Mobility dealers and hire fleets serve heavy riders who can't walk and live or work above stairs without a lift. They need a stair-climbing tracked power wheelchair: an everyday chair on its wheels, and on its tracks a way up and down ordinary flights without anyone carrying the rider. The seat must stay level on the stairs, rise so that the rider reaches counters, and allow a sideways transfer from a bed. It works outdoors in rain, and must stand safely on a flight when power fails. The fleets already own battery packs and chargers, so the chair takes those packs, removable without tools.

The maker is a sheet-metal and welding firm with a small assembly crew. Its toolroom makes only two-part moulds without slides.

| Need | Target or limit |
|---|---|
| Volume | 600 a year |
| Rider | 136 kg |
| Stairs | slope to 35°, rise to 200 mm, tread to 300 mm |
| Climbing pace | at least 20 steps a minute |
| Ramps, fully laden | 6° continuously, 10° for one minute |
| Speed and range on the flat | at least 10 km/h and 30 km |
| Overall width | at most 760 mm, for 800 mm doorways |
| Mass with packs | at most 145 kg, for 300 kg van lifts |
| Powered seat rise | at least 240 mm |
| Packs to be used | 25.2 V, 25.6 Ah, 367 × 111 × 90 mm, 3.6 kg each |
| Weather | IP44 |
| Standards | EN 12184, ISO 7176-28 |
| Works cost | at most 6,500 dollars |

---

**What the stairs ask**

I budget 123 kg for the chair, so 259 kg climbs. On 35° that weighs 259 × 9.81 × sin 35° = 1,460 N down the slope. The longest nosing pitch is √(200² + 300²) = 361 mm. The ground run between idler centres is 827 mm, so two nosings always lie under it. The tail then rises at 30° to meet the next step, because the chair climbs backwards with the rider facing down the flight. At a first step of 200 mm the rear arms must lift the tail, as the sprockets' centres lie only 136 mm up; that start is to be tested.

The run must also reach far enough forward. With the front idlers just under the nose, the rider's plumb line would fall about 284 mm behind their centres, less than one nosing pitch. The chair could then nod as a nosing leaves the front, and throw the rider down the flight. I set the idlers 98 mm further forward, which makes it 382 mm.

The seat must therefore tilt back 35° against the chassis. I give it −8° to 40°, the ends of that range with the seat raised.

**Wheels that get out of the way**

Everyday driving needs wheels below the tracks, and climbing needs them above. Lowering the tracks past fixed wheels would need a second pair of long plates, with guides. I fix the tracks to the chassis and move the wheels on powered legs. Raised for climbing, the 254 mm wheels clear the tread line by 37 mm in front and 16 mm behind.

Front castors lose on width. A 200 mm castor with 50 mm trail sweeps a 150 mm radius. To stay within 760 mm its pivot could lie at most 230 mm from the middle, and the wheel would sweep in to 80 mm, through the track at 170 to 220 mm. I use fixed front wheels with twelve rollers each, which roll sideways as the chair steers by wheel speed. The rear wheels have solid tyres.

**Four driven wheels**

With 2% rolling resistance, a 6° ramp needs (266 + 51) N × 0.127 m / 4 = 10.1 N m per wheel. A 10° ramp needs 15.6 N m. Bought hub motors give 11.4 N m rated and 30 N m peak. An 8:1 planetary stage keeps the motor small: its 134 mm flange must fit inside a roller ring that is 142 mm clear. At 250 rpm the chair does 12 km/h.

**Legs and springs**

Taking half the chair's weight and 79% of the rider's on the rear axle, each rear wheel carries about 830 N. At most 0.378 m from the arm's pivot, that is 314 N m. The 8,000 N push rod on its shortest lever, 43 mm, gives 344 N m.

The arm's shaft is 42CrMo4 with 22 mm hexagons. Treated as a 22 mm round, a hexagon sees about 150 MPa in torsion. Its bending and fatigue are still to be worked out. The arms are milled from 7075 aluminium. Each wheel sits on a steel carrier against a coil-over shock.

**Tracks**

Each belt is rubber on two steel-cord bands, with teeth down its middle. The bands run on acetal rails and idlers, while the teeth drive and guide. Allowing 0.2 for rail friction adds about 420 N, so each sprocket needs (1,460 + 420) × 0.047 / 2 = 44 N m. The gearmotors give 50 N m rated and 100 N m peak. At peak the belt pulls 100 / 0.047 = 2,130 N, against 9,000 N for its two bands.

Rail tabs drop into slots in the side and outer plates, no more than 95 mm apart along the ground run, so a single nosing never finds a long unsupported length. A jack screw sets the front idler, which can move 6 mm either way. The side plates reach forward round it, past the nose, and the nose cover is narrowed to pass between them.

**A seat that rises from a channel**

A single-stage column with 240 mm stroke is more than 240 mm tall when closed, but the lowered seat's pivot lies only 176 mm above the tread. A parallelogram folds flat instead: one lift arm above, two links below, in a 92 mm channel down the middle. Swinging 50° on a 376 mm arm raises the seat 273 mm and leaves its angle alone; a separate rod tilts it.

With about 30 kg of seat, lifting needs 166 × 9.81 × 0.374 = 609 N m. The rod gives 8,000 × 0.088 = 704 N m at the bottom, where the load is worst. Tilting needs 136 × 9.81 × 0.15 = 200 N m with the seat level, against at least 368 N m.

Armrests swing up 105° for transfers, and the footplates fold by hand.

**Two packs beside the channel**

At 60% drive efficiency I estimate 24 Wh/km, so 30 km takes about 720 Wh. One pack holds 645 Wh, so there are two, one each side of the channel. The 115 mm between keel and side plate leaves 2 mm beside each 111 mm pack. They slide forward out of sprung docks.

**Steel where cost rules**

A machined or cast aluminium chassis would save mass that the limit lets me keep. The cost aim decides for laser-cut steel plates, welded to a folded floor. The 4 mm side plates are also the tracks' inner plates. S355 goes into most of the parts that pins and arms load, S235 into the floor, bulkheads, outer track plates and light tubes.

The large moulded covers, the seat pan and the back shell are ASA, with draft along one pull so that two-part tools suffice. Rims and footplates are die-cast. The nose cover and tail hood are folded aluminium and need no mould.

**Bought parts**

Hub motors, track gearmotors, push rods, shocks, bearings, cord bands, packs, docks, joystick and range sensors are bought. All six drive motors have spring-applied brakes, which close when power fails. The stop switch cuts their common supply. Yellow levers release them by hand.

**Keeping water and cables in order**

Six circuit boards lie in one bay under the tail hood, between welded bulkheads. A 3 mm sponge tape closes a 2 mm gap under the hood. Leads enter through split seals with their plugs already on. Each of the power board's data lines that leaves the bay has a surge clamp at its plug. Drains lie outside the bay.

Wheel leads follow the legs, with a loop at each pivot and an in-line plug at each motor. The seat's leads run down the lift arm and wrap its pivots, and the wraps open as the seat rises.

**Assembly and service**

The frame is welded and coated first. Track motors, sprockets, idlers and rails follow; the belts slide on from the side before the outer plates close them in. Then come legs and wheels, lift, electrics, covers and packs. The seat is built aside and dropped on with two pins. A wheel comes off with one axle nut and its plug. Taking off the two battery covers and then the hood opens the whole bay.

**Check against the brief**

- Volume, 600 a year: the processes suit it and no mould needs slides; the assembly hours are not costed.
- Rider, 136 kg: lift, tilt and rear arms have the margins above; the front legs, loaded most with the seat raised, still need their sum; load test to be done.
- Stairs: two nosings under the run at the longest pitch, and 40° of tilt for 35°, but only with the seat raised. On stairs it must stay lowered; its room to tilt 35° there is to be checked, and the slope sensor to keep it level isn't in the model yet. As a nosing leaves the front, the rider's plumb line lies 382 − 361 = 21 mm behind the next one, or 15 mm with the idlers set fully back. That is little: if the upper body, about two thirds of the rider's mass, leans 50 mm forward, the line moves 50 × 2/3 / cos 35° = 41 mm along the tracks, past that nosing, and the chair may still nod. The rider must sit back on the stairs, and before release the idlers must go at least 41 − 15 = 26 mm further forward, or the seat as far back. Climbing is to be tested, also with a rider who leans forward.
- Standing on a flight without power: the brakes close by themselves, but whether they hold on 35° is to be tested. Their torque must first be specified: at least (129 + 136) × 9.81 × sin 35° × 0.047 / 2 = 35 N m at each sprocket, with the chair at its estimated 129 kg.
- Pace: 0.164 m/s gives 27 steps a minute at the longest pitch; met.
- Ramps: 6° takes 10.3 N m of the rated 11.4 N m at 129 kg, too close on a guessed rolling resistance to call met before a long drive; 10° for one minute lies between rated and peak, and its heating is to be tested.
- Speed: 12 km/h, met. Range: about 54 km by estimate, to be tested.
- Width: 684 mm over the wheel covers, met.
- Mass: budget 123 kg; a piece-by-piece estimate gives about 129 kg. Both are below 145 kg; to be weighed.
- Seat rise: 273 mm, met.
- Sideways transfer: the armrests swing away, but the wheel covers stand 342 − 205 = 137 mm outside the cushion; to be tried from a bed.
- Packs: two fit and come out without tools, but only with the seat raised and tilted back, so flat ones must first be charged a little in the chair, through the socket under the handle. One lift and tilt take at most 2 × 86 mm / 7.7 mm/s = 22 s at the rods' 140 W, or 0.9 Wh; 5 A at 21 V gives that in about half a minute. Whether the fleets' chargers fit the socket is to be checked.
- IP44 and both standards: to be tested. The tail rails' tab slots, and the rearmost one of each long rail, open into the bay with 0.1 mm gaps and must be sealed first.
- Cost: not costed. Laser-cut steel, two-part moulds and folded covers serve it.

Some weak spots stay open. A lowered seat can come level only with the leg rest swung out, so the controller must coordinate them. The belts' noses stand bare beside the footplates, so it must also keep these above the belts while the tracks run. As they also fold by hand, the noses need guards before release. The lowered front wheels reach only about 30 mm ahead of the belts, which leaves little room before a kerb, and almost none if the idlers go 26 mm further forward; kerbs are to be tested. The push rods are rated for 10% duty. Laid back for stairs, the chair is about 1.4 m long by estimate and needs a deep landing; how deep the buyers' landings are must be asked.

With the leg rest raised, the rod's rated 8,000 N would bend its seat lug to 8,000 × 59.5 / (12 × 25² / 6) = 381 MPa, past yield, so the controller holds this rod to half its rated current. At 4,000 N the lug sees 190 MPa, and the rod still gives 4,000 × 0.034 = 136 N m, against about 20 × 9.81 × 0.3 = 59 N m for the rider's lower legs and the leg rest.

design.py (build123d, millimetres) builds the pieces and their assembly, and ends with product, the parts list, where each made piece names the folder of its shop programs. Its other words: bodies: what moves as one, the first standing still; joins: how the copies of a body hold; joints: a tree, each at 0 in the pose drawn; stops: copies that meet at the end of a range; loops: pins that close a linkage; couples: gears, screws, belts and cables; springs: their two ends; cables: drawn only; order: each copy with the way it comes from, and how far; show: about six seconds of the product at work; carries: the load of its use; yearly: how many are made in a year; spec: the ratings, loads, sizes and flows of such a product; drives: what moves each axis; tools: tool points with their payload. Part 1 of 5:

FILE: design.py
"""Self-levelling stair-climbing power wheelchair: four sprung hub-motor wheels on powered legs, two tracks, a powered seat.

x runs rearward from the front axle, z up from the tread of the tracks, and the rider's left is -y.
Points of the side view are (x, z); a plate is drawn in its own XY plane, about its middle thickness.
"""
import math
from bisect import bisect
from collections import defaultdict
from functools import cache
from itertools import accumulate

from build123d import *


def polar(origin, radius, angle):
    return (origin[0] + radius * math.cos(math.radians(angle)), origin[1] + radius * math.sin(math.radians(angle)))


def heading(start, end):
    return math.degrees(math.atan2(end[1] - start[1], end[0] - start[0]))


class Frame:
    """A link's own axes in the side view."""

    def __init__(self, origin, angle):
        self.origin, self.angle = origin, angle

    def __call__(self, along, up):
        return polar(polar(self.origin, along, self.angle), up, self.angle + 90)

    def local(self, point):
        return polar((0, 0), math.dist(self.origin, point), heading(self.origin, point) - self.angle)


# ---------------------------------------------------------------- sizes: stations across the chair
KEEL_Y, KEEL_T = 46, 5
SIDE_Y, SIDE_T = 166, 4
TRACK_GAP, OUTER_T = 50, 5
OUTER_Y = SIDE_Y + SIDE_T + TRACK_GAP
TRACK_Y = OUTER_Y - TRACK_GAP / 2
OUTER_FACE = OUTER_Y + OUTER_T
COVER_Y = 233
ARM_Y, ARM_W, ARM_SLOT = 256, 40, 21
CARRIER_Y, CARRIER_T = 266, 10
GUARD_Y = CARRIER_Y + CARRIER_T
WHEEL_Y = 311
WALL = 2.5  # moulded covers

# ---------------------------------------------------------------- sizes: frame
FLOOR_Z, FLOOR_T, FLOOR_BEND_X = 24, 2, 766
DECK_Z, DECK_T = 118, 2
NOSE_X, NOSE_TUBE, NOSE_SLOPE, NOSE_KNEE_X = -36, (25, 40), 32, 46
ANCHOR_TUBE_AT, ANCHOR_TUBE = (70, 88), (30, 40)
LUG_T, LUG_R, LUG_REACH = 12, 13, 29
FRONT_TAB, REAR_TAB = (176, KEEL_Y + KEEL_T + 10), (703, SIDE_Y - 10)  # (x, y) of the cover screws
NOSE_SCREW_Y, NOSE_SCREW_Z = 110, 44
HOOD_KNEE_X, HOOD_R = 718, 46
TAB_T = 5
DRAINS = [(x, y) for x in (8, 668) for y in (-108, 0, 108)]
KEEL_NOTCH = (510, 600, 42)  # from, to, top: the outer leads pass into the channel here
BATTERY, BATTERY_FRAME = (367, 111, 90), Frame((278, 134), -14)
BATTERY_Y = (KEEL_Y + KEEL_T + SIDE_Y) / 2
TRAY_START, DOCK_T, DOCK_SCREW_Y, CLINCH_NUT_D = 112, 18, 35, 5.4

# ---------------------------------------------------------------- sizes: the sealed bay under the hood
TAIL_SLOPE = 30
TAIL = Frame((FLOOR_BEND_X, FLOOR_Z), TAIL_SLOPE)  # along the underside of the rising floor, and up from it
BAY_X, BAY_END, BULKHEAD_T, SEAL_GAP, SEAL_T = 674, 99, 3, 2, 3  # BAY_END is measured along the rising floor
ENTRY, ENTRY_LIP, ENTRY_Z, REAR_ENTRY_UP = (86, 36), 2.5, 80, 62
ENTRY_COLUMNS, ENTRY_ROWS = (9, 18.5, 28, 37), (-5, 5)
HOOD_TAB_AT, TAIL_DRAIN_AT = 50, 108
BOARDS = {"Motor board": (90, 90, 7), "Rod board": (80, 72, 5), "Power board": (80, 168, 5)}  # length, width, holes from the edges
BOARD_X, BOARD_PITCH, TAIL_BOARD_AT, ROD_BOARD_Y, BOARD_T = 723, 95, 56, 122, 1.6
STANDOFF_L, CLINCH_D = 14, 4.2
HEAT_PLATE, HEAT_PLATE_X, GAP_PAD, GAP_PAD_X = (44, 280, 8), 733, (20, 72), 742
HEAT_SCREWS = [(721, y) for y in (-130, -47.5, 47.5, 130)]
RESISTOR, RESISTOR_AT, RESISTOR_HOLES = (65, 47, 26), (713, 80), [(i * 17.5, j * 18.5) for i in (-1, 1) for j in (-1, 1)]
SOCKETS = {  # where the leads plug into each board
    "Motor board": {"supply": (36, 0), "motor 1": (-36, -17), "motor 2": (-36, 17), "Hall 1": (-14, -40.5), "Hall 2": (-14, 40.5), "bus": (41, 15)},
    "Rod board": {"supply": (-6, 12), "bus": (-14, 12)} | {f"rod {k + 1}": (26, 15 * k - 22.5) for k in range(4)},
    "Power board": {"track board": (22, 0), "track board bus": (23, 15), "handle": (24, 28), "resistors": (33, -27)} | {
        f"{side} {name}": (x, s * y) for s, side in ((-1, "left"), (1, "right")) for name, x, y in (
            ("battery", 12, 65), ("wheel board", 33, 46), ("wheel board bus", 13.5, 46), ("rod board", 33, 66), ("rod board bus", 12, 79), ("armrest", -8, 79), ("LiDAR", 34.5, 14))},
}
REAR_LIDAR_X, REAR_LIDAR_Y, REAR_LIDAR_Z = 894, 18, 125
LIDAR_BRACKET_START, LIDAR_BRACKET_SCREWS = 120, [(130, -20), (130, 20)]

# ---------------------------------------------------------------- sizes: tracks
FRONT_IDLER, REAR_IDLER, SPROCKET, GUIDE = (-80, 48), (747, 48), (872, 136), (742, 112)  # the first lies more than a nosing pitch ahead of the rider's plumb line
IDLER_D, IDLER_W, GUIDE_D = 64, 42, 46
SPROCKET_D, SPROCKET_W, SPROCKET_TEETH = 92, 42, 12
BELT_W, BELT_T, CLEAT_H = 48, 7, 9
CLEAT_W, BELT_TOOTH_W, BELT_TOOTH_R, BELT_TOOTH_H, CORD_BAND_T = 34, 26, 5, 4, 2
CORD_DEPTH = CORD_BAND_T / 2
TOOTH_WAY, TOOTH_WAY_DEPTH = BELT_TOOTH_W + 1, BELT_TOOTH_H + 0.5  # a groove in idlers and rails guides the belt; in the rails the teeth run clear
GUIDE_WAIST = (CLEAT_W + 1.4, CLEAT_H + 0.5)
TAKE_UP, YOKE_REACH, YOKE_FORK, YOKE_H, YOKE_T = 6, 38, 3, 24, 3  # the front idler is set so far each way
BRIDGE_X, BRIDGE_T, BRIDGE_H, BRIDGE_TAB, JACK_L = -25, 10, 30, 16, 50
RAIL_T, RAIL_TAB, RAIL_TAB_DEPTH, RAIL_LEAD_IN = 12, 30, 3.5, 3
LONG_RAIL, TAIL_RAIL = 758, 70
RAIL_Z = CLEAT_H + BELT_T + RAIL_T / 2
LONG_RAIL_FRAME = Frame(((FRONT_IDLER[0] + REAR_IDLER[0]) / 2, RAIL_Z), 0)
TAIL_RAIL_FRAME = Frame(Frame(REAR_IDLER, TAIL_SLOPE)(66, RAIL_Z - REAR_IDLER[1]), TAIL_SLOPE)
RAIL_TABS = {LONG_RAIL: (-350, -256, -181, -111, -46, 49, 124, 199, 274, 349), TAIL_RAIL: (-19, 19)}  # close enough for one stair nosing to carry the chair
SPACERS = [(230, 52), (480, 52), (620, 52), (798, 86)]
SPACER_D, SPACER_FOOT_D, SPACER_FOOT_T, SPACER_SPIGOT = 22, 36, 6, 10
COVER_SCREWS = [(206, 44), (393, 51), (818, 97)]
COVER_HOLE_D = 6.5  # room for the long moulding to shrink and grow
NOSE_PLATE_SCREWS, NOSE_PLATE_T = [(-72, 26), (-40, 33), (-12, 34)], 4
GEARMOTOR_D, GEARMOTOR_L, GEARMOTOR_PILOT, GEARMOTOR_BOLTS = 80, 130, 44, 31
TRACK_LEVER_Y, TRACK_LEVER_R, TRACK_LEVER_ANGLE, LEVER_SWING = 46, 60, 45, 24  # brake release levers: the middle of their swing

# ---------------------------------------------------------------- sizes: legs and wheels
FRONT_AXLE, REAR_AXLE, WHEEL_D = (0, 164), (692, 143), 254
LEG_PIVOT, ARM_PIVOT, ELBOW, ANTI_TIP = (170, 54), (336, 48), (455, 150), (848, 194)
ARM_FRAME = Frame(ARM_PIVOT, 45)
ARM_RANGE, LEG_RANGE = (-12, 55), (0, 40)
SHOCK_L, SHOCK_STROKE, SHOCK_SEATS, EYE_W, EYE_D = 125, 12, (34, 102), 19.6, 12
STUD_D, STUD_L, STUD_SPIGOT, STUD_LOBE, ANTI_TIP_THREAD = 16, 20, 22, 16, 10
SPRING_D, SPRING_COILS, FRONT_WIRE, REAR_WIRE = 36, 6, 8, 7
REAR_EYE, FRONT_EYE = (501, 225), (165, 94)
REAR_EYE_2, FRONT_EYE_2 = polar(REAR_EYE, SHOCK_L, -3), polar(FRONT_EYE, SHOCK_L, 163)
SHAFT_D, SHAFT_HEX, HOUSING_SPIGOT, HOUSING_END, BUSH_FLANGE = 25, 22, 36, 234, 1.5
ARM_RECESS_D, ARM_RECESS = 30, 10
ARM_ROD_Y, LEG_ROD_Y = 98, 142
CRANK_HUB_D, CRANK_HUB_L, CRANK_SET_SCREW_Z = 40, 28, 14
ARM_CRANK, ARM_CRANK_ANGLE, LEG_CRANK, LEG_CRANK_ANGLE = 54, 115, 45, 76
ARM_ROD_BASE = (ANCHOR_TUBE_AT[0] + ANCHOR_TUBE[0] / 2 + LUG_REACH, ANCHOR_TUBE_AT[1])
LEG_ROD_BASE = (340, 90)
LEVER_Y, LEVER_T = 236, 10
CARRIER_TUBE, CARRIER_TUBE_L, CARRIER_NOSE = (50, 20), 215, 20
GUARD_R, GUARD_W, GUARD_ARC, GUARD_T = 142, 62, 130, 3
FRONT_GUARD_ANGLE, REAR_GUARD_ANGLE = 17, 137
GUARD_SCREWS = [(34, -62), (34, 62)]  # radius, angle from the middle of the arc
MOTOR_D, MOTOR_FLANGE_D, MOTOR_FLANGE, MOTOR_BOLT_R, MOTOR_BOLT_SPREAD = 108, 134, (-15.5, -7.5), 61, 9
COVER_BOSSES = (0, 120, 240)
ROLLERS, ROLLER_AXIS, ROLLER_L, ROLLER_CUP, ROLLER_GROOVES = 12, 99, 59, 21, (14, 28, 42)
BRACKET_T, BRACKET_HEAD, BRACKET_FOOT_R, ROLLER_PIN_D, ROLLER_PIN_L = 15, 10, 69, 10, 35
HUB_CAP, WHEEL_DISC = (140, 18, 27, BRACKET_T / 2), (197, 20, 27.5, MOTOR_FLANGE[1], 100)  # diameter; its rim, its shoulder and its posts from the wheel's middle plane
TYRE_W, TREAD_BLOCKS, RIM_D, RIM_WEB = 56, 40, 206, 4

# ---------------------------------------------------------------- sizes: push rods (closed length between the eyes, stroke)
RODS, FORK_W, ROD_MOTOR_OFFSET = {"Long": (180, 86), "Short": (158, 40), "Back": (192, 31)}, 26, 40
PIN_D, PIN_PLAY, PIN_HEAD, CLIP_T = 12, 0.04, 2.5, 1.2
DOWEL_GRIP = 0.03  # seats for dowels in steel are reamed this much undersize

# ---------------------------------------------------------------- sizes: seat lift
LIFT_PIVOT, LINK_OFFSET, LIFT_RANGE = (235, 138), (30, -75), 50
LIFT_CRANK, LIFT_CRANK_ANGLE = 95, 248
LIFT_ROD_BASE = (NOSE_X + NOSE_TUBE[0] + LUG_REACH, 50)
TILT_ROD_BASE = (346, 48)
HEAD_Y, HEAD_T, LIFT_Y, LIFT_T = 31, 5, 37, 8

# ---------------------------------------------------------------- sizes: seat
SEAT_TILT, BACK_ANGLE, LEG_ANGLE = 32, 103, 111
SEAT = Frame((630, 210), -SEAT_TILT)
TUBE, TUBE_WALL = 25, 2
RIVET_NUT_D, RIVET_NUT_L = 7, 11  # M5
SEAT_TUBE_UP, SEAT_RAIL, SEAT_RAIL_Y = -5.5, (-345, 75), 192.5
SEAT_CROSS = (-310, -116, 0, -213)  # knee, tilt rod, pivot, and one that only carries the pan
TILT_PIVOT = SEAT(0, -40)
LINK_PIVOT = (LIFT_PIVOT[0] + LINK_OFFSET[0], LIFT_PIVOT[1] + LINK_OFFSET[1])
LINK_END = (TILT_PIVOT[0] + LINK_OFFSET[0], TILT_PIVOT[1] + LINK_OFFSET[1])
LIFT_L, LIFT_ANGLE = math.dist(LIFT_PIVOT, TILT_PIVOT), heading(LIFT_PIVOT, TILT_PIVOT)
SEAT_TOP, SEAT_UNDER = SEAT_TUBE_UP + TUBE / 2, SEAT_TUBE_UP - TUBE / 2
PAN, PAN_W, PAN_T, PAN_DEPTH, PAN_BAND, PAN_SCREWS = (-388, 22), 450, 3, 28, 1.2, (-280, -20)
CUSHION, CUSHION_W, CUSHION_T, FABRIC = (-374, 20), 410, 72, 1
BRACKET_Y, BACK_PLATE_T = SEAT_RAIL_Y + TUBE / 2, 6
REAR_TUBE_AT, REAR_TUBE_D, BUCKLE_AT = (125, 86), 35, (76, 40)
BRACKET_SCREW, CHEEK_SCREW = (82, 124), (3, 26)
WEBBING_AT, WEBBING_W, WEBBING_T, TONGUE_Z = -100, 45, 1.5, (4, 6)  # forward from the buckles' bolts

# ---------------------------------------------------------------- sizes: backrest (rearward, up the back), armrests, headrest
BACK = Frame(SEAT(129, 127), -SEAT_TILT - (BACK_ANGLE - 90))
CHEEK_Y, CHEEK_T = BRACKET_Y + BACK_PLATE_T + 0.5, 10
BACK_TUBE_N, BACK_FOOT_V, BACK_FOOT_H, UPRIGHT_Y, UPRIGHT_L, BACK_CROSS_V = -42, 66, 40, 70, 242, (208, 314)
BACK_ROD_BASE = (52, 0)
PANEL, PANEL_W, PANEL_T, PANEL_SCREWS = (25, 405), 370, 3, (110, 280)
PANEL_N = BACK_TUBE_N - TUBE / 2
STRUT_Y, STRUT_V, STRUT_L = 120, (130, 235), 82
BACK_CUSHION, BACK_CUSHION_W, BACK_CUSHION_T = (20, 416), 390, 46
SHELL_ROWS = [(20, 190, 70), (100, 206, 82), (175, 207, 82), (240, 200, 76), (310, 178, 64), (380, 145, 46), (440, 112, 22)]  # up, half width, crown
DIMPLE_R, DIMPLE_DEPTH, DIMPLE_PITCH, DIMPLE_START, DIMPLE_ROWS = 7, 1, 18, 62, 18  # a staggered field down the middle of the shell
SOCKET, SOCKET_V, KNOB_V, KNOB_L = (25, 15), (300, 424), 400, 25
SOCKET_N = BACK_TUBE_N + 1.5 * TUBE + SOCKET[0] / 2
HEAD_BAR_T, HEAD_LINK_T, HEAD_LINK_PITCH = 10, 3, 16
HEAD_LINK_LOW, HEAD_LINK_HIGH = (-12, 440), (-30, 519)
HEAD = Frame((1136, 738), -29)
HEAD_SEAM, HEAD_CROWN, HEAD_CREASE, HEAD_PLATE_T, HEAD_BOSS, HEAD_SCREWS = -28, 76, 1.2, 3, 60, (-12, 28)
ARMREST = Frame(BACK(BACK_TUBE_N, BACK_FOOT_V), -26.5)
ARMREST_Y, ARMREST_W, ARMREST_T, ARMREST_TOP, ARMREST_FRONT, ARMREST_RANGE = 247, 50, 3, 48, -352, 105
ARMREST_STOP_R, ARMREST_STOP_D, ARMREST_STOP_SPIGOT, ARMREST_RECESS = 26, 14, 20, 10
BEAM_SCREWS, END_BLOCK_L, ARM_LIDAR = (-335, -305, -92, -64), 60, -250
LIDAR_SCREWS = 24
HANDLE_W, HANDLE_TOP, HANDLE_BOTTOM, HANDLE_KNEE, HANDLE_SLOPE, HANDLE_RISE, FASCIA_T = 70, 50, 10, 102, 26, 108, 2
STICK_AT, KEYPAD_AT, SCREEN_AT, STOP_AT = 34, 78, 39, 84  # forward from the beam; the last two up the slope
THUMB_SCREWS, HANDLE_BAR_END, HANDLE_BAR_T = (-30, 70), 110, 8
HANDLE_LEAD, HANDLE_PLUG = 6, Frame(ARMREST(-230, -30), ARMREST.angle)
CHARGE_AT = (130, 17)  # in the floor of the handle
FASCIA_SCREWS = [(p, y) for p in (9, 62) for y in (-24, 24)]

# ---------------------------------------------------------------- sizes: leg rest (down the leg, behind it) and footplates
LEG_HINGE = (-350, -40)
LEG = Frame(SEAT(*LEG_HINGE), 360 - SEAT_TILT - LEG_ANGLE)
LEG_Y, LEG_TUBE, LEG_OUTER, LEG_INNER, LEG_LUG_T = 83, 30, (-13, 262), (65, 405), 5
LEG_MITRE = 30  # of the slide's lower end
LEG_CROSS, LEG_BOLT, LEG_HOLE_PITCH, FOOT_PIN = 248, 185, 25, 368
LEG_HOLES = range(-2, 5)  # the footplates are set over 150
REST_ROD_BASE, REST_ROD_TIP = LEG(*polar((0, 0), 55, 68)), LEG(LEG_CROSS - TUBE / 2 - LUG_REACH, 0)
FOOT_RAKE, FOOT_RANGE = 10, 85
FOOT = Frame(LEG(FOOT_PIN, 0), LEG.angle - 270 + FOOT_RAKE)
FOOTPLATE, FOOT_START, FOOT_DECK, FOOT_WALL, FOOT_SCREWS = (230, 150, 26), 20, -14, 3, (70, 180)
FOOT_TUBE, FOOT_TUBE_L, FOOT_EAR_T = (19.05, 25.4), 200, 4  # inch tube, 3/4 x 1


# ---------------------------------------------------------------- drawing helpers
def lap_runs(circles):
    """The straights of a band that runs anticlockwise round circles (x, y, r); it passes behind those of negative radius."""
    runs = []
    for a, b in zip(circles, circles[1:] + circles[:1]):
        normal = heading(a, b) - math.degrees(math.acos((a[2] - b[2]) / math.dist(a[:2], b[:2])))
        runs.append((polar(a, a[2], normal), polar(b, b[2], normal)))
    return runs


def lap_edges(circles):
    runs, edges = lap_runs(list(circles)), []
    for (start, end), (after, _) in zip(runs, runs[1:] + runs[:1]):
        edges.append(Edge.make_line(start, end))
        if math.dist(end, after) > 1e-6:
            edges.append(Edge.make_tangent_arc(end, Vector(end) - Vector(start), after))
    return edges


def lap(*circles):
    return Face(Wire(lap_edges(circles)))


def outline(*corners):
    """A polygon; a corner (x, y, r) is rounded."""
    ends = []
    for before, corner, after in zip(corners[-1:] + corners[:-1], corners, corners[1:] + corners[:1]):
        turn = (heading(corner, after) - heading(before, corner) + 180) % 360 - 180
        setback = corner[2] * math.tan(math.radians(abs(turn) / 2)) if len(corner) > 2 else 0
        ends.append((polar(corner, setback, heading(corner, before)), polar(corner, setback, heading(corner, after)), heading(before, corner)))
    edges = []
    for (enter, leave, way), (following, _, _) in zip(ends, ends[1:] + ends[:1]):
        if math.dist(enter, leave) > 1e-6:
            edges.append(Edge.make_tangent_arc(enter, polar((0, 0), 1, way), leave))
        edges.append(Edge.make_line(leave, following))
    face = Face(Wire(edges))
    return face if face.normal_at().Z > 0 else -face


def rectangle(x0, x1, y0, y1, r=0):
    return outline((x0, y0, r), (x1, y0, r), (x1, y1, r), (x0, y1, r))


def disc(centre, d):
    return Face(Wire.make_circle(d / 2, Plane(origin=(*centre, 0))))


def hexagon(centre, across, angle=0):
    return outline(*[polar(centre, across / math.sqrt(3), angle + 60 * k) for k in range(6)])


def laid_in(frame, face):
    return Pos(*frame.origin) * Rot(0, 0, frame.angle) * face


def slab(face, z0, z1, plane=Plane.XY):
    """The face drawn on a plane and extruded from z0 to z1 along its normal."""
    return Solid.extrude(plane.offset(z0) * face, plane.z_dir * (z1 - z0))


def bar(start, way, d, length):
    return Solid.make_cylinder(d / 2, length, Plane(origin=start, z_dir=way))


def peg(centre, z0, d0, z1, d1):
    """An upright cone: a boss or a cored hole with its draft."""
    return Solid.make_cone(d0 / 2, d1 / 2, z1 - z0, Plane(origin=(*centre, z0), x_dir=(1, 2, 0), z_dir=(0, 0, 1)))


def stepped(*levels):
    """A ruled loft through outlines at their heights: (z, face)."""
    return Solid.make_loft([(Pos(0, 0, z) * face).outer_wire() for z, face in levels], ruled=True)


def spun(*corners, arc=360):
    """A section (radius, height) revolved about Z."""
    return Solid.revolve(Plane.XZ * outline(*corners), arc, Axis.Z)


def plate(face, thickness, holes=(), cuts=(), bores=()):
    """Flat plate with round holes (x, y, d), cut-outs, and bores that enter by an edge or are countersunk."""
    with BuildPart() as piece:
        with BuildSketch():
            add(face)
            for x, y, d in holes:
                with Locations((x, y)):
                    Circle(d / 2, mode=Mode.SUBTRACT)
            for cut in cuts:
                add(cut, mode=Mode.SUBTRACT)
        extrude(amount=thickness / 2, both=True)
        for bore in bores:
            add(bore, mode=Mode.SUBTRACT)
    return piece.part


def turned(*corners, cuts=()):
    with BuildPart() as piece:
        with BuildSketch(Plane.XZ):
            add(outline(*corners))
        revolve(axis=Axis.Z)
        for cut in cuts:
            add(cut, mode=Mode.SUBTRACT)
    return piece.part


def ring(bore, outside, z0, z1):
    return turned((bore / 2, z0), (outside / 2, z0), (outside / 2, z1), (bore / 2, z1))


def joined(solids, cuts=()):
    with BuildPart() as piece:
        for solid in solids:
            add(solid)
        for cut in cuts:
            add(cut, mode=Mode.SUBTRACT)
    return piece.part


def blind(start, way, d, depth, thread=None):
    """A drilled hole with its point; with a thread, d is the tap drill and the first part is drawn at the major diameter."""
    major, length = thread or (d, depth / 2)
    steps = [(major / 2, 0), (major / 2, length), (d / 2, length)] if thread else [(d / 2, 0)]
    return Plane(origin=start, z_dir=way) * spun((0, 0), *steps, (d / 2, depth), (0, depth + d / 2 * math.tan(math.radians(31))))


TAP_DRILL = {3: 2.5, 4: 3.3, 5: 4.2, 6: 5, 8: 6.8, 10: 8.5}


def tapped(start, way, size, length):
    return blind(start, way, TAP_DRILL[size], length + size / 2 + 1, (size, length))


def box_tube(size, z0, z1, holes=(), wall=TUBE_WALL, cuts=()):
    """Welded steel tube along Z; holes are (z, way in, d, through both walls)."""
    with BuildPart() as piece:
        with BuildSketch(Plane.XY.offset(z0)):
            RectangleRounded(*size, 1.5 * wall)
            RectangleRounded(size[0] - 2 * wall, size[1] - 2 * wall, 0.5 * wall, mode=Mode.SUBTRACT)
        extrude(amount=z1 - z0)
        for z, way, d, both in holes:
            add(bar(Vector(0, 0, z) - Vector(way) * 40, way, d, 80 if both else 40), mode=Mode.SUBTRACT)
        for cut in cuts:
            add(cut, mode=Mode.SUBTRACT)
    return piece.part


def k_factor(radius, thickness):
    return 0.38 if radius <= thickness else 0.43 if radius <= 3 * thickness else 0.5


def allowance(angle, radius, thickness):
    return math.radians(abs(angle)) * (radius + k_factor(radius, thickness) * thickness)


def unfolded(path, thickness):
    """Bends (x of the line, angle, inner radius) and flat length of a strip whose underside follows path: (x, y) or (x, y, inner radius)."""
    bends, run, spent = [], 0, 0
    for before, corner, after in zip(path, path[1:], path[2:]):
        angle = (heading(corner, after) - heading(before, corner) + 180) % 360 - 180
        setback = (corner[2] + thickness * (angle > 0)) * math.tan(math.radians(abs(angle) / 2))
        run += math.dist(before[:2], corner[:2]) - spent - setback + allowance(angle, corner[2], thickness)
        bends.append((run - allowance(angle, corner[2], thickness) / 2, angle, corner[2]))
        spent = setback
    return bends, run + math.dist(path[-2][:2], path[-1][:2]) - spent


def folded(flat, thickness, bends):
    """A blank folded about lines parallel to Y, in the order of x; what lies before the first stays on z = 0."""
    blank, place, start = slab(flat, 0, thickness), Location(), -2000
    between = lambda x0, x1: blank & slab(rectangle(x0, x1, -2000, 2000), -1, thickness + 1)
    with BuildPart() as piece:
        for x, angle, radius in bends:
            half = allowance(angle, radius, thickness) / 2
            add(place * between(start, x - half))
            zone = between(x - half, x + half).bounding_box()
            centre = Vector(x - half, 0, thickness + radius if angle > 0 else -radius)
            edge = Plane.YZ.offset(x - half) * rectangle(zone.min.Y, zone.max.Y, 0, thickness)
            add(place * Solid.revolve(edge, abs(angle), Axis(centre, (0, -math.copysign(1, angle), 0))))
            place, start = place * Pos(centre) * Rot(0, -angle, 0) * Pos(-centre) * Pos(-2 * half, 0, 0), x + half
        add(place * between(start, 2000))
    return piece.part


def strip(path, thickness, width, holes=(), corner=0):
    """Blank and bends of a plain strip; holes are (x, y, d) in the flat."""
    bends, length = unfolded(path, thickness)
    return rectangle(0, length, -width / 2, width / 2, corner).cut(*[disc(h[:2], h[2]) for h in holes]).face() if holes else rectangle(0, length, -width / 2, width / 2, corner), thickness, bends


def section(x, y0, y1, z0, z1, n, mid, slope, side):
    """The outline across X at x: y0 to y1 wide at height mid, z0 to z1 high. n: 2 an ellipse, 3 full, 6 nearly square."""
    y, half, edges = (y0 + y1) / 2, (y1 - y0) / 2, []
    for high in (z1 - mid, z0 - mid):
        lean = min(slope * abs(high), 0.6 * half)
        turns = [k * math.pi / 400 for k in range(401)]
        rise = [abs(math.sin(t)) ** (2 / n) if 0 < k < 400 else 0 for k, t in enumerate(turns)]
        fine = [Vector(x, y + (half - lean * r) * math.copysign(abs(math.cos(t)) ** (2 / n), math.cos(t)), mid + high * r) for t, r in zip(turns, rise)]
        run = [0, *accumulate((b - a).length for a, b in zip(fine, fine[1:]))]
        spots = [(bisect(run, s := run[-1] * k / 12) - 1, s) for k in range(1, 12)]
        points = [fine[0], *(fine[i] + (fine[i + 1] - fine[i]) * ((s - run[i]) / (run[i + 1] - run[i])) for i, s in spots), fine[-1]]
        ways = [Vector(0, -lean, way * high).normalized() * (run[-1] / 12) for way in (1, -1)]
        edges.append(Edge.make_spline(points, ways, parameters=list(range(13)), scale=False))
    return Wire([edges[side < 0], Edge.make_line((x, y0, mid), (x, y1, mid))] if side else edges)


def domed(row, depth):
    """Rows that close an end over depth."""
    x, y0, y1, z0, z1, n, mid = row
    y = (y0 + y1) / 2
    return [(x + depth * (1 - math.sqrt(1 - f * f)), y + (y0 - y) * f, y + (y1 - y) * f, mid + (z0 - mid) * f, mid + (z1 - mid) * f, n, mid)
            for f in (0.12, 0.2, 0.3, 0.4, 0.5, 0.6, 0.7, 0.8, 0.87, 0.93, 0.97, 0.99, 1)]


def even(rows, count=24):
    """Rows at even steps, on curves that pass through the given ones and never overshoot them."""
    steps = [math.hypot(b[0] - a[0], max(abs(v - u) for u, v in zip(a[1:5], b[1:5]))) for a, b in zip(rows, rows[1:])]
    rates = [[(v - u) / h for u, v in zip(a, b)] for a, b, h in zip(rows, rows[1:], steps)]
    slopes = [rates[0], *([2 * p * q / (p + q) if p * q > 0 else 0 for p, q in zip(a, b)] for a, b in zip(rates, rates[1:])), rates[-1]]
    out = []
    for i in range(count):
        s, k = i * sum(steps) / (count - 1), 0
        while k < len(steps) - 1 and s > steps[k]:
            s, k = s - steps[k], k + 1
        t, h = s / steps[k], steps[k]
        out.append([(1 + 2 * t) * (1 - t) ** 2 * a + t * (1 - t) ** 2 * h * p + t * t * (3 - 2 * t) * b + t * t * (t - 1) * h * q
                    for a, b, p, q in zip(rows[k], rows[k + 1], slopes[k], slopes[k + 1])])
    return out


def sculpted(rows, dome=0, side=0, draft=1.5):
    """A smooth solid along X through rows (x, y0, y1, z0, z1, n, mid), its ends domed over that depth; side 1 or -1 keeps one half."""
    if dome:
        rows = domed(rows[0], dome) + rows[1:-1] + domed(rows[-1], -dome)[::-1]
    return Solid.make_loft([section(*row, math.tan(math.radians(draft)), side) for row in even(rows)])


def tub(profile, half_width, draft, edge):
    """A side profile (x, z) drawn out along Y between drafted, round-edged sides; half_width holds at z = 0."""
    lean = math.tan(math.radians(draft))
    sides = slab(outline((-half_width - 300 * lean, -300), (half_width + 300 * lean, -300), (half_width - 300 * lean, 300), (300 * lean - half_width, 300)), -2000, 2000, Plane.YZ)
    block = (slab(profile, -500, 500, Plane.XZ) & sides).solid()
    floor = block.bounding_box().min.Z
    return block.fillet(edge, [e for face in block.faces() if abs(face.normal_at().Y) > 0.9 for e in face.edges() if e.center().Z > floor + 1e-3])


def pillow(x0, x1, width, height, corner, edge, draft=3):
    """A drafted block on z = 0 with rounded corners and a rounded top edge."""
    block = Solid.extrude_taper(rectangle(x0, x1, -width / 2, width / 2, corner), (0, 0, height), draft)
    return block.fillet(edge, block.faces().sort_by(Axis.Z)[-1].edges())


def less(solid, tools):
    for tool in tools:
        solid = solid.cut(tool)
    return solid


def moulded(skin, room, keep, bosses=(), wells=(), windows=()):
    """A shell that is pulled along +Z: skin less room, trimmed to keep. Bosses stand in the room, wells are sunk from outside, windows go through."""
    with BuildPart() as piece:
        add(skin & keep)
        add(less(room, bosses), mode=Mode.SUBTRACT)
        for cut in (*wells, *windows):
            add(cut, mode=Mode.SUBTRACT)
    return piece.part


def above(z):
    return slab(rectangle(-2000, 2000, -2000, 2000), z, 2000)


# ---------------------------------------------------------------- welded frame
NOSE_CORNER = (NOSE_X, DECK_Z - (NOSE_KNEE_X - NOSE_X) * math.tan(math.radians(NOSE_SLOPE)))
HORN_X, HORN_TOP = FRONT_IDLER[0] - 34, FRONT_IDLER[1] + 34  # the side plates reach forward round the front idlers
HORN_ROOT = (NOSE_KNEE_X - (DECK_Z - HORN_TOP) / math.tan(math.radians(NOSE_SLOPE)), HORN_TOP)
HOOD_SLOPE = heading((HOOD_KNEE_X, DECK_Z), SPROCKET) + math.degrees(math.asin(HOOD_R / math.dist((HOOD_KNEE_X, DECK_Z), SPROCKET)))
HOOD_END = (SPROCKET[0] + HOOD_R, SPROCKET[1] - 22)
HOOD_PEAK = (HOOD_END[0], DECK_Z + (HOOD_END[0] - HOOD_KNEE_X) * math.tan(math.radians(HOOD_SLOPE)))
FLOOR_START = NOSE_X + NOSE_TUBE[0]
HOOD = Frame((HOOD_KNEE_X, DECK_Z), HOOD_SLOPE)  # along the hood's underside
KNEE_ALONG, KNEE_UP = TAIL.local(HOOD.origin)
REAR_BULKHEAD_TOP = KNEE_UP - (BAY_END + BULKHEAD_T - KNEE_ALONG) * math.tan(math.radians(TAIL_SLOPE - HOOD_SLOPE)) - SEAL_GAP
SEAL_END = HOOD.local(TAIL(BAY_END + BULKHEAD_T, REAR_BULKHEAD_TOP))[0]


def board_holes(name):
    length, width, edge = BOARDS[name]
    return [(i * (length / 2 - edge), j * (width / 2 - edge)) for i in (-1, 1) for j in ((-1, 0, 1) if name == "Power board" else (-1, 1))]


TAIL_BOARDS = [("Rod board", -ROD_BOARD_Y), ("Rod board", ROD_BOARD_Y), ("Power board", 0)]
STANDOFFS = [(BOARD_X + x, k * BOARD_PITCH + y) for k in (-1, 0, 1) for x, y in board_holes("Motor board")]
TAIL_STANDOFFS = [(TAIL_BOARD_AT + x, middle + y) for name, middle in TAIL_BOARDS for x, y in board_holes(name)]
GEARMOTOR_SCREWS = [polar((0, 0), GEARMOTOR_BOLTS, 45 + 90 * k) for k in range(4)]
LEAD_HOLES = {"front": (112, 114), "rear": (286, 114)}  # the wheel leads pass the side plates here


def lead_notch(inside=0):
    return rectangle(inside - 12, 12 - inside, inside - 6, 12, 4 - inside)


def track_cuts():
    """What both plates of a track have: slots for the tabs of rails and bridge, and the slot in which the front idler is set."""
    tabs = [laid_in(frame, rectangle(x - RAIL_TAB / 2 - 0.1, x + RAIL_TAB / 2 + 0.1, TOOTH_WAY_DEPTH - RAIL_T / 2 - 0.1, RAIL_T / 2 + 0.1))
            for frame, length in ((LONG_RAIL_FRAME, LONG_RAIL), (TAIL_RAIL_FRAME, TAIL_RAIL)) for x in RAIL_TABS[length]]
    x, z = FRONT_IDLER
    bridge = Pos(BRIDGE_X, z) * rectangle(-BRIDGE_T / 2 - 0.1, BRIDGE_T / 2 + 0.1, -BRIDGE_TAB / 2 - 0.1, BRIDGE_TAB / 2 + 0.1)
    return tabs + [bridge, lap((x - TAKE_UP, z, 4.25), (x + TAKE_UP, z, 4.25))]


def track_holes():
    return [(*p, 8.5) for p in (REAR_IDLER, GUIDE)] + [(*p, HOUSING_SPIGOT + 0.2) for p in (LEG_PIVOT, ARM_PIVOT)]


def under_hood(up):
    """From the bay's rear end to its front, so far above the hood's underside."""
    return [HOOD(SEAL_END, up), (HOOD_KNEE_X - up * math.tan(math.radians(HOOD_SLOPE / 2)), DECK_Z + up, 8 - up), (BAY_X, DECK_Z + up)]


def make_side_plate():
    """Its edge is lowered for the hood's seal."""
    edge = outline((HORN_X, 14, 32), (756, 14, 30), (HOOD_END[0], 107, 6), (*HOOD_PEAK, HOOD_R), HOOD(SEAL_END, 0), *under_hood(-SEAL_GAP), (BAY_X, DECK_Z), (NOSE_KNEE_X, DECK_Z, 30), (*HORN_ROOT, 10), (HORN_X, HORN_TOP, 32))
    holes = track_holes() + [(*p, SPACER_SPIGOT + 0.2) for p in SPACERS] + [(*SPROCKET, GEARMOTOR_PILOT + 0.2)] + [(RESISTOR_AT[0] + x, RESISTOR_AT[1] + z, 4) for x, z in RESISTOR_HOLES]
    notches = [laid_in(Frame(point, 0), lead_notch()) for point in LEAD_HOLES.values()]
    return plate(edge, SIDE_T, holes + [(SPROCKET[0] + x, SPROCKET[1] + z, 6.6) for x, z in GEARMOTOR_SCREWS], track_cuts() + notches)


def make_keel_plate():
    floor = FLOOR_Z + FLOOR_T
    edge = outline((FLOOR_START, floor), (660, floor), (660, 70, 10), (330, 112, 20), (256, 160, 20), (214, 160, 20), (210, DECK_Z, 2), (150, DECK_Z, 4), (140, 112, 4), (46, 112, 10), (FLOOR_START, 70, 4))
    holes = [(*LIFT_PIVOT, PIN_D), (*LINK_PIVOT, PIN_D), (*ARM_PIVOT, 34), (18, 50, 30), (110, 55, 36), (410, 54, 36), (470, 52, 30)]
    return plate(edge, KEEL_T, holes, [lap((*LEG_PIVOT, 18), (200, LEG_PIVOT[1], 18)), rectangle(*KEEL_NOTCH[:2], 0, KEEL_NOTCH[2], 6)])


def floor_blank():
    rise = (HOOD_END[0] - 2 - FLOOR_BEND_X) / math.cos(math.radians(TAIL_SLOPE))
    path = [(FLOOR_START, FLOOR_Z), (FLOOR_BEND_X, FLOOR_Z, 2), TAIL(rise, 0)]
    level = [(x - FLOOR_START, y, d) for spots, d in ((STANDOFFS, CLINCH_D), (DRAINS, 8), (HEAT_SCREWS, 4.5)) for x, y in spots]
    rising = [(unfolded(path, FLOOR_T)[1] - rise + s, y, d) for spots, d in ((TAIL_STANDOFFS, CLINCH_D), ([(TAIL_DRAIN_AT, -100), (TAIL_DRAIN_AT, 100)], 8), (LIDAR_BRACKET_SCREWS, 4.5)) for s, y in spots]
    return strip(path, FLOOR_T, 2 * SIDE_Y, level + rising)


def make_floor():
    return folded(*floor_blank())


def entry_window(inside=0):
    return rectangle(inside - ENTRY[0] / 2, ENTRY[0] / 2 - inside, inside - ENTRY[1] / 2, ENTRY[1] / 2 - inside, 4 - inside)


def make_front_bulkhead():
    """Welded all round, like the rear one; the batteries' windows also let a key reach their docks' screws."""
    return plate(rectangle(-SIDE_Y, SIDE_Y, FLOOR_Z + FLOOR_T, DECK_Z - SEAL_GAP), BULKHEAD_T, cuts=[Pos(y, ENTRY_Z) * entry_window() for y in (-BATTERY_Y, 0, BATTERY_Y)])


def make_rear_bulkhead():
    return plate(rectangle(-SIDE_Y, SIDE_Y, FLOOR_T, REAR_BULKHEAD_TOP), BULKHEAD_T, cuts=[Pos(0, REAR_ENTRY_UP) * entry_window()])


def make_heat_plate():
    """Spreads the heat of the motor bridges into the floor."""
    length, width, thickness = HEAT_PLATE
    return plate(rectangle(-length / 2, length / 2, -width / 2, width / 2, 3), thickness, [(x - HEAT_PLATE_X, y, 4) for x, y in HEAT_SCREWS])


def lidar_bracket_blank():
    """Stands on the rising floor, and holds both rear LiDARs just inside the hood."""
    start = TAIL(LIDAR_BRACKET_START, FLOOR_T)
    path = [(0, 0), ((REAR_LIDAR_X - start[0]) / math.cos(math.radians(TAIL_SLOPE)), 0, BULKHEAD_T), Frame(start, TAIL_SLOPE).local((REAR_LIDAR_X, REAR_LIDAR_Z + 10))]
    row = unfolded(path, BULKHEAD_T)[1] - 10
    holes = [(row, s * REAR_LIDAR_Y + dy, d) for s in (-1, 1) for dy, d in ((-LIDAR_SCREWS / 2, 4.5), (0, 7), (LIDAR_SCREWS / 2, 4.5))]
    return strip(path, BULKHEAD_T, 71, holes + [(s - LIDAR_BRACKET_START, y, 4) for s, y in LIDAR_BRACKET_SCREWS], 2)


def make_lidar_bracket():
    return folded(*lidar_bracket_blank())


def tray_blank():
    length = BATTERY[0] + DOCK_T - TRAY_START
    path = [(0, 0), (length + FLOOR_T, 0, 2), (length + FLOOR_T, 62)]
    return strip(path, FLOOR_T, SIDE_Y - KEEL_Y - KEEL_T, [(unfolded(path, FLOOR_T)[1] - 15, y, d) for y, d in ((-DOCK_SCREW_Y, CLINCH_NUT_D), (DOCK_SCREW_Y, CLINCH_NUT_D), (0, 14))])


def make_battery_tray():
    return folded(*tray_blank())


TUBES = {}  # sawn pieces: name -> (section, from, to, holes)
TUBES["Nose tube"] = (NOSE_TUBE, -SIDE_Y, SIDE_Y, [(s * NOSE_SCREW_Y, (1, 0, 0), RIVET_NUT_D, False) for s in (-1, 1)])
TUBES["Anchor tube"] = (ANCHOR_TUBE, 0, SIDE_Y - KEEL_Y - KEEL_T, [])
TUBES["Anchor web"] = ((TUBE, TUBE), 0, SIDE_Y - LEG_ROD_Y - LUG_T / 2, [])
ANCHOR_WEBS = [(372, 76), (402, 43)]  # they tie the leg rod's anchor to the side plate


def make_nose_tube():
    return box_tube(*TUBES["Nose tube"])


def make_anchor_tube():
    return box_tube(*TUBES["Anchor tube"])


def make_anchor_web():
    return box_tube(*TUBES["Anchor web"])


def rod_lug(under, over):
    """Takes a push rod's fork. Its foot lies on x = 0 and spans its tube's whole face, so that the side walls take the thrust."""
    return plate(lap((0, -under, 0), (LUG_REACH, 0, LUG_R - 0.5), (0, over, 0)), LUG_T, [(LUG_REACH, 0, PIN_D)])


def make_rod_lug():
    return rod_lug(TUBE / 2, TUBE / 2)


def make_arm_rod_lug():
    return rod_lug(18, 18)


def make_lift_rod_lug():
    return rod_lug(23, 12)


def make_leg_rod_anchor():
    """Stands on the floor behind the rear arm's shaft, and reaches over it."""
    floor = FLOOR_Z + FLOOR_T
    edge = lap((356, floor, 0), (424, floor, 0), (416, 54, 6), (382, 88, 7), (*LEG_ROD_BASE, LUG_R - 1)).cut(disc(ARM_PIVOT, 38)).face()
    return plate(edge, LUG_T, [(*LEG_ROD_BASE, PIN_D)])


def make_cover_tab():
    return plate(outline((-12, -10), (12, -10), (12, 10, 4), (-12, 10, 4)), TAB_T, [(0, 0, 5)])


def make_track_spacer():
    """It carries the outer plate and with it the shaft housings; the foot, welded all round, spreads their load over the side plate."""
    r, foot, spigot = SPACER_D / 2, SPACER_FOOT_D / 2, SPACER_SPIGOT / 2
    return turned((0, -SIDE_T), (spigot - 0.5, -SIDE_T), (spigot, 0.5 - SIDE_T), (spigot, 0), (foot, 0), (foot, SPACER_FOOT_T), (r, SPACER_FOOT_T, 2), (r, TRACK_GAP - 0.5), (r - 0.5, TRACK_GAP),
                  (0, TRACK_GAP), cuts=[tapped((0, 0, TRACK_GAP), (0, 0, -1), 8, 16)])


# ---------------------------------------------------------------- tracks
def belt_line(offset):
    """Circles of the line that lies offset outside the belt's inner face."""
    idler = IDLER_D / 2 + offset
    return [(*FRONT_IDLER, idler), (*REAR_IDLER, idler), (*SPROCKET, SPROCKET_D / 2 + offset), (*GUIDE, offset - GUIDE_D / 2 - BELT_T)]


def belt_layer(inner, outer):
    return lap(*belt_line(outer)).cut(lap(*belt_line(inner))).face()


@cache
def belt_stations():
    """A frame at each pitch of the cord line, one of them in the middle of the wrap on the sprocket; its second axis points inward."""
    edges = lap_edges(belt_line(CORD_DEPTH))
    ends = [0, *accumulate(e.length for e in edges)]
    count = round(ends[-1] * SPROCKET_TEETH / (math.pi * (SPROCKET_D + 2 * CORD_DEPTH)))
    frames = []
    for k in range(count):
        run = ((ends[3] + ends[4]) / 2 + k * ends[-1] / count) % ends[-1]
        i = bisect(ends, run) - 1
        point, way = edges[i] @ ((run - ends[i]) / edges[i].length), edges[i] % ((run - ends[i]) / edges[i].length)
        frames.append(Frame((point.X, point.Y), heading((0, 0), (way.X, way.Y))))
    return frames


def make_track_belt():
    """Cleats outside, round teeth down the middle inside, and along each inner edge a cord band, on which the belt is vulcanised."""
    back = CORD_DEPTH - BELT_T
    cleat = outline((-7.5, back + 2), (-1.5, back - CLEAT_H), (1.5, back - CLEAT_H), (7.5, back + 2))
    tooth = (disc((0, CORD_DEPTH + BELT_TOOTH_H - BELT_TOOTH_R), 2 * BELT_TOOTH_R) & rectangle(-6, 6, CORD_DEPTH - 2, 10)).face()
    with BuildPart() as belt:
        with BuildSketch():
            add(belt_layer(CORD_BAND_T, BELT_T))
        extrude(amount=BELT_W / 2, both=True)
        with BuildSketch():
            add(belt_layer(0, CORD_BAND_T + 1))
            add([laid_in(frame, tooth) for frame in belt_stations()])
        extrude(amount=BELT_TOOTH_W / 2, both=True)
        with BuildSketch():
            add([laid_in(frame, cleat) for frame in belt_stations()])
        extrude(amount=CLEAT_W / 2, both=True)
    return belt.part


CORD_BAND_W, CORD_BAND_Z = (BELT_W - BELT_TOOTH_W) / 2, (BELT_W + BELT_TOOTH_W) / 4


def cord_band():
    """Its steel cords carry the pull, and its fabric face runs on idlers and rails."""
    return plate(belt_layer(0, CORD_BAND_T), CORD_BAND_W)


SPROCKET_BORE, KEY_W, KEYWAY_TO = 20, 6, 12.8  # for a key DIN 6885 6 x 6
SPROCKET_GROOVE_R, SPROCKET_GROOVE_D = SPROCKET_D / 2 + BELT_TOOTH_R - BELT_TOOTH_H, 2 * BELT_TOOTH_R + 1


def make_sprocket():
    with BuildPart() as sprocket:
        with BuildSketch():
            Circle(SPROCKET_D / 2)
            with PolarLocations(SPROCKET_GROOVE_R, SPROCKET_TEETH):
                Circle(SPROCKET_GROOVE_D / 2, mode=Mode.SUBTRACT)
            Circle(SPROCKET_BORE / 2, mode=Mode.SUBTRACT)
            add(rectangle(0, KEYWAY_TO, -KEY_W / 2, KEY_W / 2), mode=Mode.SUBTRACT)
        extrude(amount=SPROCKET_W / 2, both=True)
    return sprocket.part


BEARING_6002 = (15, 32, 9)
IDLER_SEAT = IDLER_W / 2 - BEARING_6002[2]


def make_idler():
    """The cord bands roll on its rims, and the teeth on the floor of its groove."""
    r, z, seat = IDLER_D / 2, IDLER_W / 2, BEARING_6002[1] / 2 - 0.04  # press seats for bearings 6002
    half = [(13.5, IDLER_SEAT), (seat, IDLER_SEAT), (seat, z - 0.5), (seat + 0.5, z), (r - 0.5, z), (r, z - 0.5), (r, TOOTH_WAY / 2), (r - BELT_TOOTH_H, TOOTH_WAY / 2)]
    return turned(*half, *[(x, -y) for x, y in half[::-1]])


def axle_threads():
    return [tapped((0, 0, s * TRACK_GAP / 2), (0, 0, -s), 8, 15) for s in (-1, 1)]


def make_idler_axle():
    seat, z = BEARING_6002[0] / 2 + 0.0055, TRACK_GAP / 2  # m5
    half = [(9.5, IDLER_SEAT), (seat, IDLER_SEAT), (seat, z - 0.5), (seat - 0.5, z), (0, z)]
    return turned(*half, *[(x, -y) for x, y in half[::-1]], cuts=axle_threads())

def make_guide_axle():
    z = TRACK_GAP / 2
    return turned((0, -z), (7.45, -z), (7.95, 0.5 - z), (7.95, z - 0.5), (7.45, z), (0, z), cuts=axle_threads())


def make_guide_roller():
    """Holds the top run down by the belt's smooth edges; the cleats pass through its waist."""
    r, z, (width, depth) = GUIDE_D / 2, TRACK_GAP / 2 - 0.3, GUIDE_WAIST
    half = [(8, z), (r - 0.5, z), (r, z - 0.5), (r, width / 2), (r - depth, width / 2)]
    return turned(*half, *[(x, -y) for x, y in half[::-1]])


YOKE_W = TRACK_GAP - 0.4


def yoke_blank():
    """A stirrup round the front idler; its forked ends push the axle."""
    reach, bore = YOKE_REACH + YOKE_FORK, BEARING_6002[0] + 0.1
    face, thickness, bends = strip([(0, 0), (reach, 0, YOKE_T), (reach, YOKE_W, YOKE_T), (0, YOKE_W)], YOKE_T, YOKE_H)
    length = face.bounding_box().max.X
    return face.cut(lap((-10, 0, bore / 2), (YOKE_FORK, 0, bore / 2)), lap((length - YOKE_FORK, 0, bore / 2), (length + 10, 0, bore / 2))).face(), thickness, bends


def make_tension_yoke():
    return folded(*yoke_blank())


def make_tension_bridge():
    """Carries the jack screw; its tabs lie in both plates of the track."""
    half = TRACK_GAP / 2 - 0.1
    return plate(rectangle(-half, half, -BRIDGE_H / 2, BRIDGE_H / 2).fuse(rectangle(-half - RAIL_TAB_DEPTH, half + RAIL_TAB_DEPTH, -BRIDGE_TAB / 2, BRIDGE_TAB / 2)).clean(), BRIDGE_T, [(0, 0, 8)])


RAIL_HALF = TRACK_GAP / 2 - 0.1


def rail_blank(length):
    tabs = [rectangle(x - RAIL_TAB / 2, x + RAIL_TAB / 2, -RAIL_HALF - RAIL_TAB_DEPTH, RAIL_HALF + RAIL_TAB_DEPTH) for x in RAIL_TABS[length]]
    return plate(rectangle(-length / 2, length / 2, -RAIL_HALF, RAIL_HALF).fuse(*tabs).clean(), RAIL_T)


def slide_rail(length):
    """Two runners bear on the cord bands, and the teeth pass between them."""
    foot, end = -RAIL_T / 2, length / 2
    ways = [slab(rectangle(-end, end, *across), foot, foot + TOOTH_WAY_DEPTH) for across in ((-TOOTH_WAY / 2, TOOTH_WAY / 2), (RAIL_HALF, TRACK_GAP), (-TRACK_GAP, -RAIL_HALF))]
    lead_ins = [slab(outline((s * end, foot), (s * (end - RAIL_LEAD_IN), foot), (s * end, foot + RAIL_LEAD_IN)), -TRACK_GAP, TRACK_GAP, Plane.XZ) for s in (-1, 1)]
    return joined([rail_blank(length)], ways + lead_ins)


def make_long_rail():
    return slide_rail(LONG_RAIL)


def make_tail_rail():
    return slide_rail(TAIL_RAIL)


def make_outer_plate():
    edge = lap((*FRONT_IDLER, 34), (*REAR_IDLER, 34), (*SPROCKET, 45), (775, 150, -22), (*GUIDE, 13), (690, 116, -30))
    holes = track_holes() + [(*p, 8.5) for p in SPACERS] + [(*p, 5) for p in COVER_SCREWS + NOSE_PLATE_SCREWS] + [(x, 56, 34) for x in (280, 435, 550, 685)] + [(*SPROCKET, 30)]
    return plate(edge, OUTER_T, holes, track_cuts() + [rectangle(2, 32, 34, 68, 5)])  # a window for the jack screw's spanner


SINK_D = 11.4  # for ISO 10642 M5


def countersink(centre, top):
    return Pos(*centre, top) * spun((0, 0), (SINK_D / 2, 0), (0, -SINK_D / 2))


def nose_plate(hand):
    edge = outline((-110, 30, 3), (-85, 11, 12), (0, 14, 3), (1, 47, 3), (-46, 46, 4), (-58, 37, 6), (-102, 37, 3))
    sinks = [countersink(p, NOSE_PLATE_T / 2) for p in NOSE_PLATE_SCREWS]
    return plate(edge, NOSE_PLATE_T, [(*p, 5.5) for p in NOSE_PLATE_SCREWS], bores=[sink if hand < 0 else sink.mirror(Plane.XY) for sink in sinks])


def make_left_nose_plate():
    return nose_plate(-1)


def make_right_nose_plate():
    return nose_plate(1)


def shaft_housing(inside):
    """Shut in between the two plates of a track; z = 0 is the side plate's inner face, and it reaches so far past it."""
    end, spigot, between = HOUSING_END - SIDE_Y, HOUSING_SPIGOT / 2, (SIDE_T, SIDE_T + TRACK_GAP)
    return turned((14.5, -inside), (spigot - 0.5, -inside), (spigot, 0.5 - inside), (spigot, between[0]), (spigot + 1.5, between[0]), (spigot + 1.5, between[1]), (spigot, between[1]),
                  (spigot, end - 0.5), (spigot - 0.5, end), (14.5, end), (14, end - 0.5), (14, 0.5 - inside))


ARM_HUB_END = ARM_ROD_Y - LUG_T / 2 + CRANK_HUB_L
ARM_HOUSING_START = ARM_HUB_END + 0.2 + BUSH_FLANGE


def make_shaft_housing():
    return shaft_housing(0)


def make_arm_housing():
    """Brings the inner bush up to the crank."""
    return shaft_housing(SIDE_Y - ARM_HOUSING_START)


# ---------------------------------------------------------------- covers
def inset(corners, amounts):
    """An anticlockwise polygon with each side moved in by its own amount."""
    out = []
    for k, corner in enumerate(corners):
        before, after = corners[k - 1], corners[(k + 1) % len(corners)]
        a, b, turn = amounts[k - 1], amounts[k], math.radians(heading(corner, after) - heading(before, corner))
        point = Frame(corner, heading(before, corner))((a * math.cos(turn) - b) / math.sin(turn), a)
        out.append((*point, max(corner[2] - math.copysign(min(a, b), math.sin(turn)), 0.5)))
    return out


TRACK_COVER = [(133, 17, 4), (757, 17, 30), (934, 119, 46), (893, 198, 12), (872, 207, 10), (838, 199, 30), (774, 137, 8), (731, 140, 14), (706, 116, 8),
               (553, 114, 300), (182, 103, 5), (176, 74, 5), (190, 65, 8), (190, 43, 8), (178, 34, 8), (138, 34, 4)]
TRACK_COVER_BEVEL = [2, 2, 2, 3, 5, 6, 4, 4, 6, 6, 2, 2, 2, 2, 2, 2]


def track_cover_body(wall):
    """z = 0 is the outer plate's face; the top flange reaches in over the belt."""
    face, reach, count = COVER_Y - OUTER_FACE, OUTER_FACE - SIDE_Y - SIDE_T + 3, len(TRACK_COVER)
    levels = [(-reach, [wall - 1] * count), (3 - wall / 2, [wall] * count), (face - wall, [b + wall * 0.7 for b in TRACK_COVER_BEVEL])]
    shell = stepped(*[(z, outline(*inset(TRACK_COVER, amounts))) for z, amounts in levels])
    half, tip = 26 - wall / 2, 106 - wall / 2
    boss = laid_in(Frame((812, 93), 32), outline((-half, -half, 22), (tip, -half, 14), (tip, half, 14), (-half, half, 22)))
    facet = stepped((face - wall - 4, rectangle(272 - wall, 345 + wall, 105, 130)), (face - wall + 1, rectangle(258 - wall, 359 + wall, 79, 130)))
    return shell.fuse(Solid.extrude_taper(Pos(0, 0, face - wall - 1) * boss, (0, 0, 3.5), 40)).cut(facet).clean()


@cache
def left_track_cover_form():
    flange = slab(outline((187, 96), (760, 96), (878, 190), (878, 230), (187, 230)), SIDE_Y + SIDE_T + 1 - OUTER_FACE, 1)
    return dict(skin=track_cover_body(0), room=track_cover_body(WALL), keep=above(0).fuse(flange).clean(),
                bosses=[peg(p, 0, 16, 14, 18) for p in COVER_SCREWS], wells=[peg(p, WALL, 11, 14, 13) for p in COVER_SCREWS],
                windows=[peg(p, -1, COVER_HOLE_D + 0.2, WALL + 0.5, COVER_HOLE_D) for p in COVER_SCREWS] + [peg(ARM_PIVOT, -1, HOUSING_SPIGOT + 2, 14, HOUSING_SPIGOT + 1)])


def mirrored(form, plane):
    return {key: [s.mirror(plane) for s in shape] if isinstance(shape, list) else shape.mirror(plane) for key, shape in form.items()}


def right_track_cover_form():
    return mirrored(left_track_cover_form(), Plane.XZ)


def make_left_track_cover():
    return moulded(**left_track_cover_form())


def make_right_track_cover():
    return moulded(**right_track_cover_form())


POD_SIDE = [(172, -16, 3), (700, -16, 3), (684, 15, 8), (300, 111, 30)]  # z = 0 lies on the nose cover and the hood
POD_Y, APRON_Y = 182, 188
POD_SHOULDER = [(-2, 196, 672, 187.4), (17, 216, 622, 186.4), (28, 236, 578, 178.5)]  # the band along a pod's foot: height, its two ends, its outside
COVER_FIXINGS = [(x, s * y) for x, y in (FRONT_TAB, REAR_TAB) for s in (-1, 1)]


@cache
def left_pod_cover_form():
    """Over a battery, beside the channel in which the seat lift works; the two covers meet before and behind that channel."""
    def pods(wall):
        corners = inset(POD_SIDE, [-wall, wall, wall, wall])
        shoulder = stepped(*[(z - wall / 2, outline((first + wall, wall - y, 9), (last - 2 * wall, wall - y, 9), (last - 2 * wall, -160), (first + wall, -160))) for z, first, last, y in POD_SHOULDER])
        return tub(outline(corners[0][:2], corners[1][:2], (*corners[2][:2], 20 - wall), corners[3]), POD_Y - wall, 3, 15 - wall).fuse(shoulder).clean()
    apron = outline((164, -150, 8), (186, -APRON_Y, 8), (692, -APRON_Y, 8), (704, -SIDE_Y, 4), (714, -SIDE_Y, 4), (714, 10), (164, 10))
    slot = KEEL_Y + KEEL_T + 3.5
    drafted = slab(outline((-slot - 6, 40), (-slot, 40), (-slot - 1.5, 115), (-slot - 4.5, 115)), 300, 560, Plane.YZ)
    lip = slab(outline((318, 100), (540, 45), (520, 63, 6), (330, 113, 6)), slot - 1, slot + 7, Plane.XZ) & drafted
    opening = outline((200, -SIDE_Y, 6), (306, -SIDE_Y, 6), (306, -slot), (668, -slot, 10), (668, 20), (200, 20))
    return dict(skin=pods(0).fuse(slab(apron, -1, WALL), lip).clean(), room=pods(WALL), keep=slab(rectangle(0, 900, -400, -0.4), 0, 400),
                windows=[Solid.extrude_taper(Pos(0, 0, -1) * opening, (0, 0, 121), 1)] + [slab(disc(p, 5.5), -1, 4) for p in COVER_FIXINGS if p[1] < 0])


def right_pod_cover_form():
    return mirrored(left_pod_cover_form(), Plane.XZ)


def make_left_pod_cover():
    return moulded(**left_pod_cover_form())


def make_right_pod_cover():
    return moulded(**right_pod_cover_form())


NOSE_COVER_END, HOOD_START = 190, BAY_X - 1


def nose_cover_blank():
    """Runs forward from its rear edge; its front is narrowed to pass between the side plates and the idlers' screws."""
    path = [(-NOSE_COVER_END, DECK_Z), (-NOSE_KNEE_X, DECK_Z, 30), (-NOSE_X, NOSE_CORNER[1], 10), (-NOSE_X, FLOOR_Z)]
    length = unfolded(path, DECK_T)[1]
    holes = [(NOSE_COVER_END - FRONT_TAB[0], s * FRONT_TAB[1], 5.5) for s in (-1, 1)] + [(length - (NOSE_SCREW_Z - FLOOR_Z), s * NOSE_SCREW_Y, 5.5) for s in (-1, 1)]
    face, thickness, bends = strip(path, DECK_T, 2 * (SIDE_Y + SIDE_T), holes + [(40, 0, 24)], 3)
    notch = unfolded([*path[:2], (-HORN_ROOT[0], HORN_ROOT[1])], DECK_T)[1] - 6
    return face.cut(*[rectangle(notch, length + 1, y0, y1) for y0, y1 in ((-200, 6 - SIDE_Y), (SIDE_Y - 6, 200))]).face(), thickness, bends


def make_nose_cover():
    return folded(*nose_cover_blank())


LEVER_SLOT = (TRACK_LEVER_ANGLE - LEVER_SWING / 2 - 8, TRACK_LEVER_ANGLE + LEVER_SWING / 2 + 8)  # angles about the sprockets
